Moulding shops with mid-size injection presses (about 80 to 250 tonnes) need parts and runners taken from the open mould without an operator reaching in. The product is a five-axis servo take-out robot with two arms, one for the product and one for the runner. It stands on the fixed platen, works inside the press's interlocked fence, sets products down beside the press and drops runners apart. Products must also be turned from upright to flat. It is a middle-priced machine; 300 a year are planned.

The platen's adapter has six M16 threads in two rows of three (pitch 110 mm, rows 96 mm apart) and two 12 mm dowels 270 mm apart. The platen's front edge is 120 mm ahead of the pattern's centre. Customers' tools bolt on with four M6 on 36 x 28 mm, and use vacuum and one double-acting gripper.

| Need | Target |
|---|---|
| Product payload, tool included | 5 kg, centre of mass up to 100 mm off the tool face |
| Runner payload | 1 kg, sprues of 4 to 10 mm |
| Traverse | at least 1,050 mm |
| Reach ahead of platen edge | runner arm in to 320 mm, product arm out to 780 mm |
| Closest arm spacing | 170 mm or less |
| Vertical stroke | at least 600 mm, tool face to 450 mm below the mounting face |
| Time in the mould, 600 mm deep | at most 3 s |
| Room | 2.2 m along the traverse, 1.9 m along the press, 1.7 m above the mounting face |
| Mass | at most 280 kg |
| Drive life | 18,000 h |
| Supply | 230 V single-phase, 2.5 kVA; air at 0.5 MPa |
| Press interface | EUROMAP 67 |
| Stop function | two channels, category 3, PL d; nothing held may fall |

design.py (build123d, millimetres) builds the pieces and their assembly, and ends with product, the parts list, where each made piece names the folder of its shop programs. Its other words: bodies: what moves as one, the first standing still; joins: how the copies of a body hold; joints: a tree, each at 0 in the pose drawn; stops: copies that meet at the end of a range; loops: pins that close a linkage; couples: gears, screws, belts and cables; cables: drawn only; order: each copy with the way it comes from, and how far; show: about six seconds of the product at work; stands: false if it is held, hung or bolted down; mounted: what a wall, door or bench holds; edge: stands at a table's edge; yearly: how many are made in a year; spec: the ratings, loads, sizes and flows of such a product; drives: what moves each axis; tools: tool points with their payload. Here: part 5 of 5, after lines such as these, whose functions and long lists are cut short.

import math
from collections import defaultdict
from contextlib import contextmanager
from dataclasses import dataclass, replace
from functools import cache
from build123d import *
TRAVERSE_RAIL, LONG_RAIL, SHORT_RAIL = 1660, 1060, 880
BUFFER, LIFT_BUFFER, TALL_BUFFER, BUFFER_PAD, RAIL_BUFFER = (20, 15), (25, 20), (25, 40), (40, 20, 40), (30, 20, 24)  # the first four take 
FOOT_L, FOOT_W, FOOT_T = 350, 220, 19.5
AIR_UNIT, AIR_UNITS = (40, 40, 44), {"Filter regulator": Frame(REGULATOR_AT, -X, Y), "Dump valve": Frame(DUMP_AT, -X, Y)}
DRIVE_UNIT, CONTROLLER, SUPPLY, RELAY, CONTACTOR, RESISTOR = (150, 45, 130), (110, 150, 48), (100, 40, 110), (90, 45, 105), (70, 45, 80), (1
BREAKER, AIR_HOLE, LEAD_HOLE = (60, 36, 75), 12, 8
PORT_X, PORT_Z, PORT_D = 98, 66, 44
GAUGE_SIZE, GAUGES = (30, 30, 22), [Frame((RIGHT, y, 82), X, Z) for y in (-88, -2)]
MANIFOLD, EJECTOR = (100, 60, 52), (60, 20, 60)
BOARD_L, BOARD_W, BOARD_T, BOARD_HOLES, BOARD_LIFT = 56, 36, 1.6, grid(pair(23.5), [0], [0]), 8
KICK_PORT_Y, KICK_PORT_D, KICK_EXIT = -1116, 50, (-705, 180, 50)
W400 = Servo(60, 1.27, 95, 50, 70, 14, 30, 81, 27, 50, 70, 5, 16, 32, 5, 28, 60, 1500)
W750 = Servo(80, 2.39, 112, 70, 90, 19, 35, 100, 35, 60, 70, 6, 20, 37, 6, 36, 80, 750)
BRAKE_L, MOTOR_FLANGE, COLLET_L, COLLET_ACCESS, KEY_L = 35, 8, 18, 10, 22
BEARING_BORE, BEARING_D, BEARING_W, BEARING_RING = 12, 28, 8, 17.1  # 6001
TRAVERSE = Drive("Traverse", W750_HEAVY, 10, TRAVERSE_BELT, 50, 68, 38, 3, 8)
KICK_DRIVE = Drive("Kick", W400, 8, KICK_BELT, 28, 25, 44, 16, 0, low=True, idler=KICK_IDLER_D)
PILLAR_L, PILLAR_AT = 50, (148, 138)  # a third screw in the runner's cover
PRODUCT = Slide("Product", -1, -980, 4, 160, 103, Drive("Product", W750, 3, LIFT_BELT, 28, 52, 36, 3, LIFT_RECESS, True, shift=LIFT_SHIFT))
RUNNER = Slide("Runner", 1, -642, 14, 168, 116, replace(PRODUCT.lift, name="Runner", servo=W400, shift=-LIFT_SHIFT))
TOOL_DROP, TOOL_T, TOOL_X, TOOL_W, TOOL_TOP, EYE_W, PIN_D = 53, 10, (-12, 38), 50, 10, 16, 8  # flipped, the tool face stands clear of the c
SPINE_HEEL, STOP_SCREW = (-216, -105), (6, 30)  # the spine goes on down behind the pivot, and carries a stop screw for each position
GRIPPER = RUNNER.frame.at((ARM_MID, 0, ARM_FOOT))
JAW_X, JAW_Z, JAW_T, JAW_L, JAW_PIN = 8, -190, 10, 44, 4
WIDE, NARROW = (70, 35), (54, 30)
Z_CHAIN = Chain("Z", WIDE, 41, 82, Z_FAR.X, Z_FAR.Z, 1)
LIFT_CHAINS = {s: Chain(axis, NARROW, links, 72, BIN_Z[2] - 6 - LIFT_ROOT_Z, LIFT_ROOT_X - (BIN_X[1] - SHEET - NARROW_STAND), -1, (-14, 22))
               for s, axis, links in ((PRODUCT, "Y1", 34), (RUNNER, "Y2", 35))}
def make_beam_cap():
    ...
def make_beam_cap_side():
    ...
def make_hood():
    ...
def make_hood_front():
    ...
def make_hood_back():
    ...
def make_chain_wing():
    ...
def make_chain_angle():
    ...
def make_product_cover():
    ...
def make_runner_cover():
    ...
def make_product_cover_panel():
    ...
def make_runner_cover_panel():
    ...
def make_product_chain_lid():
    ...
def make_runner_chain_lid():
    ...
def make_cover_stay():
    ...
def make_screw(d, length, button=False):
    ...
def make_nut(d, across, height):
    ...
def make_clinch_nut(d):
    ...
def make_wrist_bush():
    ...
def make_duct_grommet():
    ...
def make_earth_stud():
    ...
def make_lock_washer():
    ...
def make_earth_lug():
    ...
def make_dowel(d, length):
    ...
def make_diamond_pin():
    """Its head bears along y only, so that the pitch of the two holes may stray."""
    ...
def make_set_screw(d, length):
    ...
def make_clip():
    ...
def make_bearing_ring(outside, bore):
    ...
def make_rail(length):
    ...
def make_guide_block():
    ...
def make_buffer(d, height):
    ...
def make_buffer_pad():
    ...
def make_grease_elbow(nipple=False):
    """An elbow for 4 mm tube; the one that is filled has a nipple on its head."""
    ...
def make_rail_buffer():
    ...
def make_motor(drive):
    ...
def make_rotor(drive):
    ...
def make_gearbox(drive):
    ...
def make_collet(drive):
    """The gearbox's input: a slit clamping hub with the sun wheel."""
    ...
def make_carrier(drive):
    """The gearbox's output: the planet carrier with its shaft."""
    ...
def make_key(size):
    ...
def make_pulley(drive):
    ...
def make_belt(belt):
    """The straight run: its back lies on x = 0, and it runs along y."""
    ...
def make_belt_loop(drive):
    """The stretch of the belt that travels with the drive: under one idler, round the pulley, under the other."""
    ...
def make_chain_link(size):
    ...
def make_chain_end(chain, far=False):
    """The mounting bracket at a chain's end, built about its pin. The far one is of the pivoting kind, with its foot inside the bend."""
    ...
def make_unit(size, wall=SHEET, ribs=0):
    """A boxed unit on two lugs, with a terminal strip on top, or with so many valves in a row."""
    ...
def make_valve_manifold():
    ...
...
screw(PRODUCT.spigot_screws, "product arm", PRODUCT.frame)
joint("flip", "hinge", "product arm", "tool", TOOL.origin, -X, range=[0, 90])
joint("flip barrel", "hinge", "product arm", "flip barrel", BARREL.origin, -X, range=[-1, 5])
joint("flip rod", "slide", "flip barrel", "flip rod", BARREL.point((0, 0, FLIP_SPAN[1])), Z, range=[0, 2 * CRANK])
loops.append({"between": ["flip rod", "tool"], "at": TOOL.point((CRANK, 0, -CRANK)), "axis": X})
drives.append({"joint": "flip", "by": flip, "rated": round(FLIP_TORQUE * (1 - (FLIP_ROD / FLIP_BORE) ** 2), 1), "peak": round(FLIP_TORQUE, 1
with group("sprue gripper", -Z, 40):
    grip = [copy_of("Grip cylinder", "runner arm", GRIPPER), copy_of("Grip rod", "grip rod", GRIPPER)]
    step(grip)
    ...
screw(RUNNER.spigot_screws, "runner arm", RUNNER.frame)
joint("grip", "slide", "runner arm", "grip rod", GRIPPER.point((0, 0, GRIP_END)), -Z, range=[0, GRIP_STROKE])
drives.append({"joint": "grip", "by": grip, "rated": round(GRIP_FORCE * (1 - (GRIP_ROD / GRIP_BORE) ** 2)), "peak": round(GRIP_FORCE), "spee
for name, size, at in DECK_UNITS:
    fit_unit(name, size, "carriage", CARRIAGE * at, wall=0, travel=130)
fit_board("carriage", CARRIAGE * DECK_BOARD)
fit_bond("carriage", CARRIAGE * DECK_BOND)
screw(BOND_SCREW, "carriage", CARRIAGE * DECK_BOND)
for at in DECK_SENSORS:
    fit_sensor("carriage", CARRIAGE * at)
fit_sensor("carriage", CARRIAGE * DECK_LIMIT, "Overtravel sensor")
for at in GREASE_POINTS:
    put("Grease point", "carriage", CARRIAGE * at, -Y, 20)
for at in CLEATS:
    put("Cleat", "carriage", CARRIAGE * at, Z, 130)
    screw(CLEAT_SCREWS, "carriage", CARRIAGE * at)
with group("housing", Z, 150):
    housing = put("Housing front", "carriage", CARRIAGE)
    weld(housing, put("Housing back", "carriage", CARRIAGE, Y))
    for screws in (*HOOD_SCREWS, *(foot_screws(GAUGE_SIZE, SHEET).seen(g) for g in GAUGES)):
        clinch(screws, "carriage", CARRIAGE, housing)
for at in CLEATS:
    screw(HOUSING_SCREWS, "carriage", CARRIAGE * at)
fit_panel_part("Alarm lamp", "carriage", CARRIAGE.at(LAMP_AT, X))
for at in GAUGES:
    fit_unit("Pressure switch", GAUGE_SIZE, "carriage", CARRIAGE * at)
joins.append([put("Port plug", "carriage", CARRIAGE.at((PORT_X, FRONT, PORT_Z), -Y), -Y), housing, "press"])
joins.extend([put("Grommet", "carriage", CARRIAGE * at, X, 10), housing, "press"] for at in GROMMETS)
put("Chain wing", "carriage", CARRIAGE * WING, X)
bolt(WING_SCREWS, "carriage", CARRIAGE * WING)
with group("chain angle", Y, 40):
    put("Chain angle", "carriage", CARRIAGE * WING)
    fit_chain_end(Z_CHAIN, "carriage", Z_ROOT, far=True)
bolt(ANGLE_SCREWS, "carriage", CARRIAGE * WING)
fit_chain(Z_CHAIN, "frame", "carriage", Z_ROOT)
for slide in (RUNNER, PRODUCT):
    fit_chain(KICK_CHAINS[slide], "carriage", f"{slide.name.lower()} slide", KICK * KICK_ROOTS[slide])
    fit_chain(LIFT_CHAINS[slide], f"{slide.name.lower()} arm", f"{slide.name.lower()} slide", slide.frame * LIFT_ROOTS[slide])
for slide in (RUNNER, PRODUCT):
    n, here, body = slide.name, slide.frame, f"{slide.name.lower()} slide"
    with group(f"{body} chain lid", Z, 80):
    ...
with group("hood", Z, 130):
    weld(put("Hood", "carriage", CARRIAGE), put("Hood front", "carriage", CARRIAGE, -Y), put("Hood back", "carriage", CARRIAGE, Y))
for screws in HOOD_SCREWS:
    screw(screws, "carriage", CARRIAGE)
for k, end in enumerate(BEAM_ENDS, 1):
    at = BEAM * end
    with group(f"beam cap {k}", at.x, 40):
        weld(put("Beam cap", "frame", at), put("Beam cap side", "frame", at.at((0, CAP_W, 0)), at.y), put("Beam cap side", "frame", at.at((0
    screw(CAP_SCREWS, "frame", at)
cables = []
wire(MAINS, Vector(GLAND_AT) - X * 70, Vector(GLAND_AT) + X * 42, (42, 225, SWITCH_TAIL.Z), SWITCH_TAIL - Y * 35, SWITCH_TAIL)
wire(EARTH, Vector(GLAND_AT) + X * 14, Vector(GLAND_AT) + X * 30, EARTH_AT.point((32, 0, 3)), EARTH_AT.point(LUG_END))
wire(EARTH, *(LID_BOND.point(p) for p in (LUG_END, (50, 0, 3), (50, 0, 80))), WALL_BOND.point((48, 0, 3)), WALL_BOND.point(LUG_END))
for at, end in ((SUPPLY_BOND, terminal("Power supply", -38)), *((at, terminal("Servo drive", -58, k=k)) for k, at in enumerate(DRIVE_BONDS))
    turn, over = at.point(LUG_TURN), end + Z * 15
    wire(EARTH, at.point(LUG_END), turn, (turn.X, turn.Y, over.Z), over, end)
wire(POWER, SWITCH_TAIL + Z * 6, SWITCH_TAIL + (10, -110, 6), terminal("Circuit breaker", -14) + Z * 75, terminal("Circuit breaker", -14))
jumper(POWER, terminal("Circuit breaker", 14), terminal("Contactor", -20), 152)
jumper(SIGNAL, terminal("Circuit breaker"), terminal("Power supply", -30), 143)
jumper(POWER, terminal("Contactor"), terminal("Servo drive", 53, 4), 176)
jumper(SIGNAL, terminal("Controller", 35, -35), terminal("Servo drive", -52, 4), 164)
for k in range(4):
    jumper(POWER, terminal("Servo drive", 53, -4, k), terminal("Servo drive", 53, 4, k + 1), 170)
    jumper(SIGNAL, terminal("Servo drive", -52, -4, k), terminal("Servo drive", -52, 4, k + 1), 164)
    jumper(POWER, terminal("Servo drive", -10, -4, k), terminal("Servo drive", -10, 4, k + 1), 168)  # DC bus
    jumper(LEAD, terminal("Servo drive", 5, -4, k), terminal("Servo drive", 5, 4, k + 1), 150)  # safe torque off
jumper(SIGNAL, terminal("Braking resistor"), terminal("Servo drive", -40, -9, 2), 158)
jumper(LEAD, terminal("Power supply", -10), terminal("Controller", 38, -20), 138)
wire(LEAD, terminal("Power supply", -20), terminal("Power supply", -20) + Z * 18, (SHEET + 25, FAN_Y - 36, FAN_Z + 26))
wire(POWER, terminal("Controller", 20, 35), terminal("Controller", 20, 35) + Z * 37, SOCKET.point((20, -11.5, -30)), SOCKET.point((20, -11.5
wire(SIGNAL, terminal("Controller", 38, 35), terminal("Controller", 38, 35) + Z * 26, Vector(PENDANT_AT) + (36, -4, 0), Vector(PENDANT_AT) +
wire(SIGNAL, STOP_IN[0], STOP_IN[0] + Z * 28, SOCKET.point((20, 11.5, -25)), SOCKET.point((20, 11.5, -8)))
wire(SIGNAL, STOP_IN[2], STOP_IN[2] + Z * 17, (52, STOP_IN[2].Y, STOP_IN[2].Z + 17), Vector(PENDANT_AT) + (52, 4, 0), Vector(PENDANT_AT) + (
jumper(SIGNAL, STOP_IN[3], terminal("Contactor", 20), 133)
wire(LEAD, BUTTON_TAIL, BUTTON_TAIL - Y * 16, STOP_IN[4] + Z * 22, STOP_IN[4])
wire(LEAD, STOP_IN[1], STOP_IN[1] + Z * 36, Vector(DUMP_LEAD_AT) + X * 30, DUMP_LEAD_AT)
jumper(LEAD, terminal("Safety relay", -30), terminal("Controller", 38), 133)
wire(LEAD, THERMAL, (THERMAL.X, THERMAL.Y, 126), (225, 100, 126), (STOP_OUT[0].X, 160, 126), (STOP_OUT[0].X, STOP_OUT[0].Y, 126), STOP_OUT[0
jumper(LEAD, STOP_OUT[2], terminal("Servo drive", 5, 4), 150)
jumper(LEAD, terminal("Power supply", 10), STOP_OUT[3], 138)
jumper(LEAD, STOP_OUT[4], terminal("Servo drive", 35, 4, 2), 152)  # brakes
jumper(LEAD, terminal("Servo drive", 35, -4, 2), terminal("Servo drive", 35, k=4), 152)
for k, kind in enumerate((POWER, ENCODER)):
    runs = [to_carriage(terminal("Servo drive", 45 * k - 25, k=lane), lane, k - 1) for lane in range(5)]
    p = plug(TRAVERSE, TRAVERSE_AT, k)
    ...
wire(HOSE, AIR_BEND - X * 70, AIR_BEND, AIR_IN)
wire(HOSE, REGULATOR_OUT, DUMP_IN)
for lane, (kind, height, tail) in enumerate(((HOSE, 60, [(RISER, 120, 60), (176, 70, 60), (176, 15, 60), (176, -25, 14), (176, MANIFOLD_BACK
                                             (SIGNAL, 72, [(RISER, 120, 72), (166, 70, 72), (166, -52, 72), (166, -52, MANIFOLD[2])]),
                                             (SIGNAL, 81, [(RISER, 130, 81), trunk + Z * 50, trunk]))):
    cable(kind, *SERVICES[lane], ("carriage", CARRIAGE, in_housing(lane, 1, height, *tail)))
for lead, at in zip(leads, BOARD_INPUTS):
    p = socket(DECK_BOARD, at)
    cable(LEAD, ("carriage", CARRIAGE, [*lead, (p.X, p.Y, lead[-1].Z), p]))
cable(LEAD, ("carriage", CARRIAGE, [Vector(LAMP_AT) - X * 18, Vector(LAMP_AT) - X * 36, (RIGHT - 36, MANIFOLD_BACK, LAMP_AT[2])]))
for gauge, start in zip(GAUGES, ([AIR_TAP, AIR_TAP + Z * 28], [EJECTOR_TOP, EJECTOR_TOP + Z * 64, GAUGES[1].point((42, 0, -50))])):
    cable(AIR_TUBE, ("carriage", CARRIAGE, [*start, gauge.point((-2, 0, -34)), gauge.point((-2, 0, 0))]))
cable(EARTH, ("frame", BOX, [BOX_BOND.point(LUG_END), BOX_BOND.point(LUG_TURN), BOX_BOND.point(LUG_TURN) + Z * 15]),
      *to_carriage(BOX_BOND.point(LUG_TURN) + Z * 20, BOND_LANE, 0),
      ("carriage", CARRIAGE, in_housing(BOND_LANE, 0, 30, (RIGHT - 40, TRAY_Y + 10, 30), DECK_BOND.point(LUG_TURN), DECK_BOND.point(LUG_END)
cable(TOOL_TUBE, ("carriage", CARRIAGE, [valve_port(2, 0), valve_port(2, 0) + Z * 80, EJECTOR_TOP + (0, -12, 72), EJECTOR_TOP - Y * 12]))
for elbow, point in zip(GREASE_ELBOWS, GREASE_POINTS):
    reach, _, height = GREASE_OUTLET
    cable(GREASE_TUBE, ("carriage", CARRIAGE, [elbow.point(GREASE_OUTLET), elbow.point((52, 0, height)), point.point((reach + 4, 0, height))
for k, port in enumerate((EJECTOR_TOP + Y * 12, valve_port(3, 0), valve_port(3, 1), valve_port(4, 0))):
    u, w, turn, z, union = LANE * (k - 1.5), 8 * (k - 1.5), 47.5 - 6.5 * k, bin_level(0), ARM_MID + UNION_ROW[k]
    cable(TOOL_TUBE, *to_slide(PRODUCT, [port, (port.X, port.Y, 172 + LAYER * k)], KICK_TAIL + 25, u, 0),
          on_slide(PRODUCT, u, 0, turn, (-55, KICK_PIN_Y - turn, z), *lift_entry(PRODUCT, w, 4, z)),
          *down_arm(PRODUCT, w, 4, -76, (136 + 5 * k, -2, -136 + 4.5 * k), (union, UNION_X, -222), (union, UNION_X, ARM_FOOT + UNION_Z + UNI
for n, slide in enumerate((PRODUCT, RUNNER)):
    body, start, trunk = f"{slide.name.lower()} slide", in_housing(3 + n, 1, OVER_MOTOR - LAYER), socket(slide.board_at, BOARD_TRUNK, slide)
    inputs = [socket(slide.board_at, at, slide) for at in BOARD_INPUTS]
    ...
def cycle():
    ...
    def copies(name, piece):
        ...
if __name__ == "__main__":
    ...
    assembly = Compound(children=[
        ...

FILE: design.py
        places["Chain wing"][0] * make_chain_wing(),  # Chain wing-1
        places["Chain angle"][0] * make_chain_angle(),  # Chain angle-1
        places["Runner chain lid"][0] * make_runner_chain_lid(),  # Runner chain lid-1
        *copies("Cover stay", make_cover_stay()),  # Cover stay
        places["Runner cover"][0] * make_runner_cover(),  # Runner cover-1
        places["Runner cover panel"][0] * make_runner_cover_panel(),  # Runner cover panel-1
        places["Product chain lid"][0] * make_product_chain_lid(),  # Product chain lid-1
        places["Product cover"][0] * make_product_cover(),  # Product cover-1
        places["Product cover panel"][0] * make_product_cover_panel(),  # Product cover panel-1
        places["Hood"][0] * make_hood(),  # Hood-1
        places["Hood front"][0] * make_hood_front(),  # Hood front-1
        places["Hood back"][0] * make_hood_back(),  # Hood back-1
        *copies("Beam cap", make_beam_cap()),  # Beam cap
        *copies("Beam cap side", make_beam_cap_side()),  # Beam cap side
        *copies("Clinch nut M4", make_clinch_nut(4)),  # Clinch nut M4
        *copies("Earth stud", make_earth_stud()),  # Earth stud
        places["Duct grommet"][0] * make_duct_grommet(),  # Duct grommet-1
        *copies("Lock washer", make_lock_washer()),  # Lock washer
        *copies("Earth lug", make_earth_lug()),  # Earth lug
        *copies("Nut M5", make_nut(5, 8, 4.7)),  # Nut M5
        places["Fan"][0] * make_fan(),  # Fan-1
        *copies("Servo drive", make_unit(DRIVE_UNIT)),  # Servo drive
        places["Controller"][0] * make_unit(CONTROLLER),  # Controller-1
        places["Power supply"][0] * make_unit(SUPPLY),  # Power supply-1
        places["Safety relay"][0] * make_unit(RELAY),  # Safety relay-1
        places["Contactor"][0] * make_unit(CONTACTOR),  # Contactor-1
        places["Circuit breaker"][0] * make_unit(BREAKER),  # Circuit breaker-1
        places["Braking resistor"][0] * make_unit(RESISTOR),  # Braking resistor-1
        places["Mains gland"][0] * make_gland(),  # Mains gland-1
        *copies("Panel nut", make_nut(22, 27, 4)),  # Panel nut
        places["Pendant socket"][0] * make_panel_part(24, 14, 16),  # Pendant socket-1
        places["Stop button"][0] * make_panel_part(40, 30, 32),  # Stop button-1
        places["Main switch"][0] * make_panel_part(26, 24, 32),  # Main switch-1
        places["Press socket"][0] * make_press_socket(),  # Press socket-1
        places["Filter regulator"][0] * make_filter_regulator(),  # Filter regulator-1
        places["Dump valve"][0] * make_unit(AIR_UNIT),  # Dump valve-1
        places["Diamond pin"][0] * make_diamond_pin(),  # Diamond pin-1
        *copies("Traverse rail", make_rail(TRAVERSE_RAIL)),  # Traverse rail
        *copies("Guide block", make_guide_block()),  # Guide block
        *copies("Grease elbow", make_grease_elbow()),  # Grease elbow
        *copies("Wide chain start", make_chain_end(Z_CHAIN)),  # Wide chain start
        places["Traverse collet"][0] * make_collet(TRAVERSE),  # Traverse collet-1
        places["Traverse carrier"][0] * make_carrier(TRAVERSE),  # Traverse carrier-1
        places["Traverse gearbox"][0] * make_gearbox(TRAVERSE),  # Traverse gearbox-1
        places["Traverse motor"][0] * make_motor(TRAVERSE),  # Traverse motor-1
        places["Traverse rotor"][0] * make_rotor(TRAVERSE),  # Traverse rotor-1
        *copies("Collet plug", make_plug(COLLET_ACCESS, 2, 2)),  # Collet plug
        *copies("Key 6", make_key(W750.key)),  # Key 6
        places["Traverse pulley"][0] * make_pulley(TRAVERSE),  # Traverse pulley-1
        *copies("Bearing inner", make_bearing_ring(BEARING_RING, BEARING_BORE)),  # Bearing inner
        *copies("Bearing outer", make_bearing_ring(BEARING_D, BEARING_RING + 0.1)),  # Bearing outer
        places["Traverse belt"][0] * make_belt(TRAVERSE.belt),  # Traverse belt-1
        places["Traverse belt loop"][0] * make_belt_loop(TRAVERSE),  # Traverse belt loop-1
        *copies("Buffer pad", make_buffer_pad()),  # Buffer pad
        *copies("Long rail", make_rail(LONG_RAIL)),  # Long rail
        places["Short rail"][0] * make_rail(SHORT_RAIL),  # Short rail-1
        *copies("Buffer", make_buffer(*BUFFER)),  # Buffer
        places["Beam plug"][0] * make_plug(KICK_PORT_D, 3, 1),  # Beam plug-1
        *copies("Proximity switch", make_sensor()),  # Proximity switch
        *copies("Kick collet", make_collet(KICK_DRIVE)),  # Kick collet
        *copies("Kick carrier", make_carrier(KICK_DRIVE)),  # Kick carrier
        *copies("Kick gearbox", make_gearbox(KICK_DRIVE)),  # Kick gearbox
        *copies("Kick motor", make_motor(KICK_DRIVE)),  # Kick motor
        *copies("Kick rotor", make_rotor(KICK_DRIVE)),  # Kick rotor
        *copies("Key 5", make_key(W400.key)),  # Key 5
        *copies("Kick pulley", make_pulley(KICK_DRIVE)),  # Kick pulley
        *copies("Clinch nut M3", make_clinch_nut(3)),  # Clinch nut M3
        *copies("Board spacer", make_spacer(3, 5.5, BOARD_LIFT, 6, 6)),  # Board spacer
        *copies("Wide chain end", make_chain_end(Z_CHAIN, far=True)),  # Wide chain end
        *copies("Narrow chain end", make_chain_end(LIFT_CHAINS[PRODUCT], far=True)),  # Narrow chain end
        *copies("Lift buffer", make_buffer(*LIFT_BUFFER)),  # Lift buffer
        places["Runner collet"][0] * make_collet(RUNNER.lift),  # Runner collet-1
        places["Runner carrier"][0] * make_carrier(RUNNER.lift),  # Runner carrier-1
        places["Runner gearbox"][0] * make_gearbox(RUNNER.lift),  # Runner gearbox-1
        places["Runner motor"][0] * make_motor(RUNNER.lift),  # Runner motor-1
        places["Runner rotor"][0] * make_rotor(RUNNER.lift),  # Runner rotor-1
        places["Runner pulley"][0] * make_pulley(RUNNER.lift),  # Runner pulley-1
        places["Runner belt"][0] * make_belt(RUNNER.lift.belt),  # Runner belt-1
        places["Runner belt loop"][0] * make_belt_loop(RUNNER.lift),  # Runner belt loop-1
        *copies("Narrow chain start", make_chain_end(LIFT_CHAINS[PRODUCT])),  # Narrow chain start
        *copies("Overtravel sensor", make_sensor()),  # Overtravel sensor
        *copies("Tall lift buffer", make_buffer(*TALL_BUFFER)),  # Tall lift buffer
        places["Product collet"][0] * make_collet(PRODUCT.lift),  # Product collet-1
        places["Product carrier"][0] * make_carrier(PRODUCT.lift),  # Product carrier-1
        places["Product gearbox"][0] * make_gearbox(PRODUCT.lift),  # Product gearbox-1
        places["Product motor"][0] * make_motor(PRODUCT.lift),  # Product motor-1
        places["Product rotor"][0] * make_rotor(PRODUCT.lift),  # Product rotor-1
        places["Product pulley"][0] * make_pulley(PRODUCT.lift),  # Product pulley-1
        places["Product belt"][0] * make_belt(PRODUCT.lift.belt),  # Product belt-1
        places["Product belt loop"][0] * make_belt_loop(PRODUCT.lift),  # Product belt loop-1
        places["Kick belt"][0] * make_belt(KICK_DRIVE.belt),  # Kick belt-1
        *copies("Kick belt loop", make_belt_loop(KICK_DRIVE)),  # Kick belt loop
        places["Rail buffer"][0] * make_rail_buffer(),  # Rail buffer-1
        places["Flip cylinder"][0] * make_flip_cylinder(),  # Flip cylinder-1
        places["Flip rod"][0] * make_flip_rod(),  # Flip rod-1
        *copies("Wrist bush", make_wrist_bush()),  # Wrist bush
        *copies("Clip", make_clip()),  # Clip
        *copies("Stop screw", make_set_screw(*STOP_SCREW)),  # Stop screw
        *copies("Nut M6", make_nut(6, 10, 5.2)),  # Nut M6
        *copies("Speed controller", make_speed_controller()),  # Speed controller
        *copies("Reed switch", make_reed_switch()),  # Reed switch
        *copies("Bulkhead union", make_bulkhead_union()),  # Bulkhead union
        *copies("Union nut", make_nut(10, 16, 5)),  # Union nut
        *copies("Tool line", make_tool_line()),  # Tool line
        places["Grip cylinder"][0] * make_grip_cylinder(),  # Grip cylinder-1
        places["Grip rod"][0] * make_grip_rod(),  # Grip rod-1
        places["Valve manifold"][0] * make_valve_manifold(),  # Valve manifold-1
        places["Vacuum ejector"][0] * make_unit(EJECTOR, wall=0),  # Vacuum ejector-1
        *copies("Grease point", make_grease_elbow(nipple=True)),  # Grease point
        places["Alarm lamp"][0] * make_panel_part(28, 12, 18),  # Alarm lamp-1
        *copies("Pressure switch", make_unit(GAUGE_SIZE)),  # Pressure switch
        places["Port plug"][0] * make_plug(PORT_D, 8),  # Port plug-1
        *copies("Grommet", make_grommet()),  # Grommet
        *copies("Wide chain link", make_chain_link(WIDE)),  # Wide chain link
        *copies("Narrow chain link", make_chain_link(NARROW)),  # Narrow chain link
        places["Cover pillar"][0] * make_spacer(4, 8, PILLAR_L, 8, 10),  # Cover pillar-1
        *copies("Cap screw M6x8", make_screw(6, 8)),  # Cap screw M6x8
        *copies("Button screw M5x12", make_screw(5, 12, button=True)),  # Button screw M5x12
        *copies("Button screw M4x10", make_screw(4, 10, button=True)),  # Button screw M4x10
        *copies("Button screw M4x6", make_screw(4, 6, button=True)),  # Button screw M4x6
        *copies("Button screw M4x8", make_screw(4, 8, button=True)),  # Button screw M4x8
        places["Dowel 10x20"][0] * make_dowel(10, 20),  # Dowel 10x20-1
        *copies("Cap screw M12x45", make_screw(12, 45)),  # Cap screw M12x45
        *copies("Cap screw M5x16", make_screw(5, 16)),  # Cap screw M5x16
        *copies("Cap screw M6x12", make_screw(6, 12)),  # Cap screw M6x12
        *copies("Cap screw M5x8", make_screw(5, 8)),  # Cap screw M5x8
        *copies("Dowel 6x16", make_dowel(6, 16)),  # Dowel 6x16
        *copies("Dowel 4x16", make_dowel(4, 16)),  # Dowel 4x16
        *copies("Cap screw M8x30", make_screw(8, 30)),  # Cap screw M8x30
        *copies("Cap screw M5x20", make_screw(5, 20)),  # Cap screw M5x20
        *copies("Cap screw M6x20", make_screw(6, 20)),  # Cap screw M6x20
        *copies("Cap screw M4x12", make_screw(4, 12)),  # Cap screw M4x12
        *copies("Cap screw M5x25", make_screw(5, 25)),  # Cap screw M5x25
        *copies("Cap screw M6x55", make_screw(6, 55)),  # Cap screw M6x55
        *copies("Cap screw M8x40", make_screw(8, 40)),  # Cap screw M8x40
        *copies("Cap screw M5x35", make_screw(5, 35)),  # Cap screw M5x35
        *copies("Cap screw M4x16", make_screw(4, 16)),  # Cap screw M4x16
        *copies("Cap screw M5x30", make_screw(5, 30)),  # Cap screw M5x30
        *copies("Cap screw M8x65", make_screw(8, 65)),  # Cap screw M8x65
        *copies("Cap screw M6x35", make_screw(6, 35)),  # Cap screw M6x35
        *copies("Cap screw M8x20", make_screw(8, 20)),  # Cap screw M8x20
        *copies("Cap screw M5x10", make_screw(5, 10)),  # Cap screw M5x10
        *copies("Cap screw M3x25", make_screw(3, 25)),  # Cap screw M3x25
        *copies("Button screw M6x55", make_screw(6, 55, button=True)),  # Button screw M6x55
        *copies("Cap screw M3x6", make_screw(3, 6)),  # Cap screw M3x6
        *copies("Cap screw M6x40", make_screw(6, 40)),  # Cap screw M6x40
        *copies("Cap screw M5x12", make_screw(5, 12)),  # Cap screw M5x12
        *copies("Cap screw M6x25", make_screw(6, 25)),  # Cap screw M6x25
        *copies("Cap screw M4x8", make_screw(4, 8)),  # Cap screw M4x8
        *copies("Cap screw M4x20", make_screw(4, 20)),  # Cap screw M4x20
        *copies("Button screw M4x16", make_screw(4, 16, button=True)),  # Button screw M4x16
        places["Dowel 8x36"][0] * make_dowel(8, 36),  # Dowel 8x36-1
        *copies("Cap screw M3x5", make_screw(3, 5)),  # Cap screw M3x5
        *copies("Cap screw M6x16", make_screw(6, 16)),  # Cap screw M6x16
        *copies("Dowel 4x18", make_dowel(4, 18)),  # Dowel 4x18
        *copies("Button screw M3x8", make_screw(3, 8, button=True)),  # Button screw M3x8
        *copies("Dowel 4x32", make_dowel(4, 32)),  # Dowel 4x32
        *copies("Button screw M5x8", make_screw(5, 8, button=True)),  # Button screw M5x8
    ])

product = {
    "name": "Five-axis servo take-out robot with two arms",
    "yearly": 300,
    "pieces": pieces,
    "bodies": bodies,
    "joins": joins,
    "joints": joints,
    "stops": stops,
    "couples": couples,
    "loops": loops,
    "drives": drives,
    "tools": [{"on": tool_bracket, "at": TOOL.point((sum(TOOL_X) / 2, 0, -TOOL_DROP)), "payload_kg": 5},
              {"on": grip[0], "at": GRIPPER.point((0, 0, JAW_Z - JAW_L)), "payload_kg": 1}],
    "cables": cables,
    "order": stages[0],
    "show": list(cycle()),
    "stands": False,  # bolted to the fixed platen, inside the press's interlocked fence
    "mounted": [foot],
    "edge": [0, -1, FOOT_W / 2 + 10],  # the platen ends here, and the arms go down in front of it
    "spec": {"grams": 250000, "volts": 230, "watts": 2500},
}
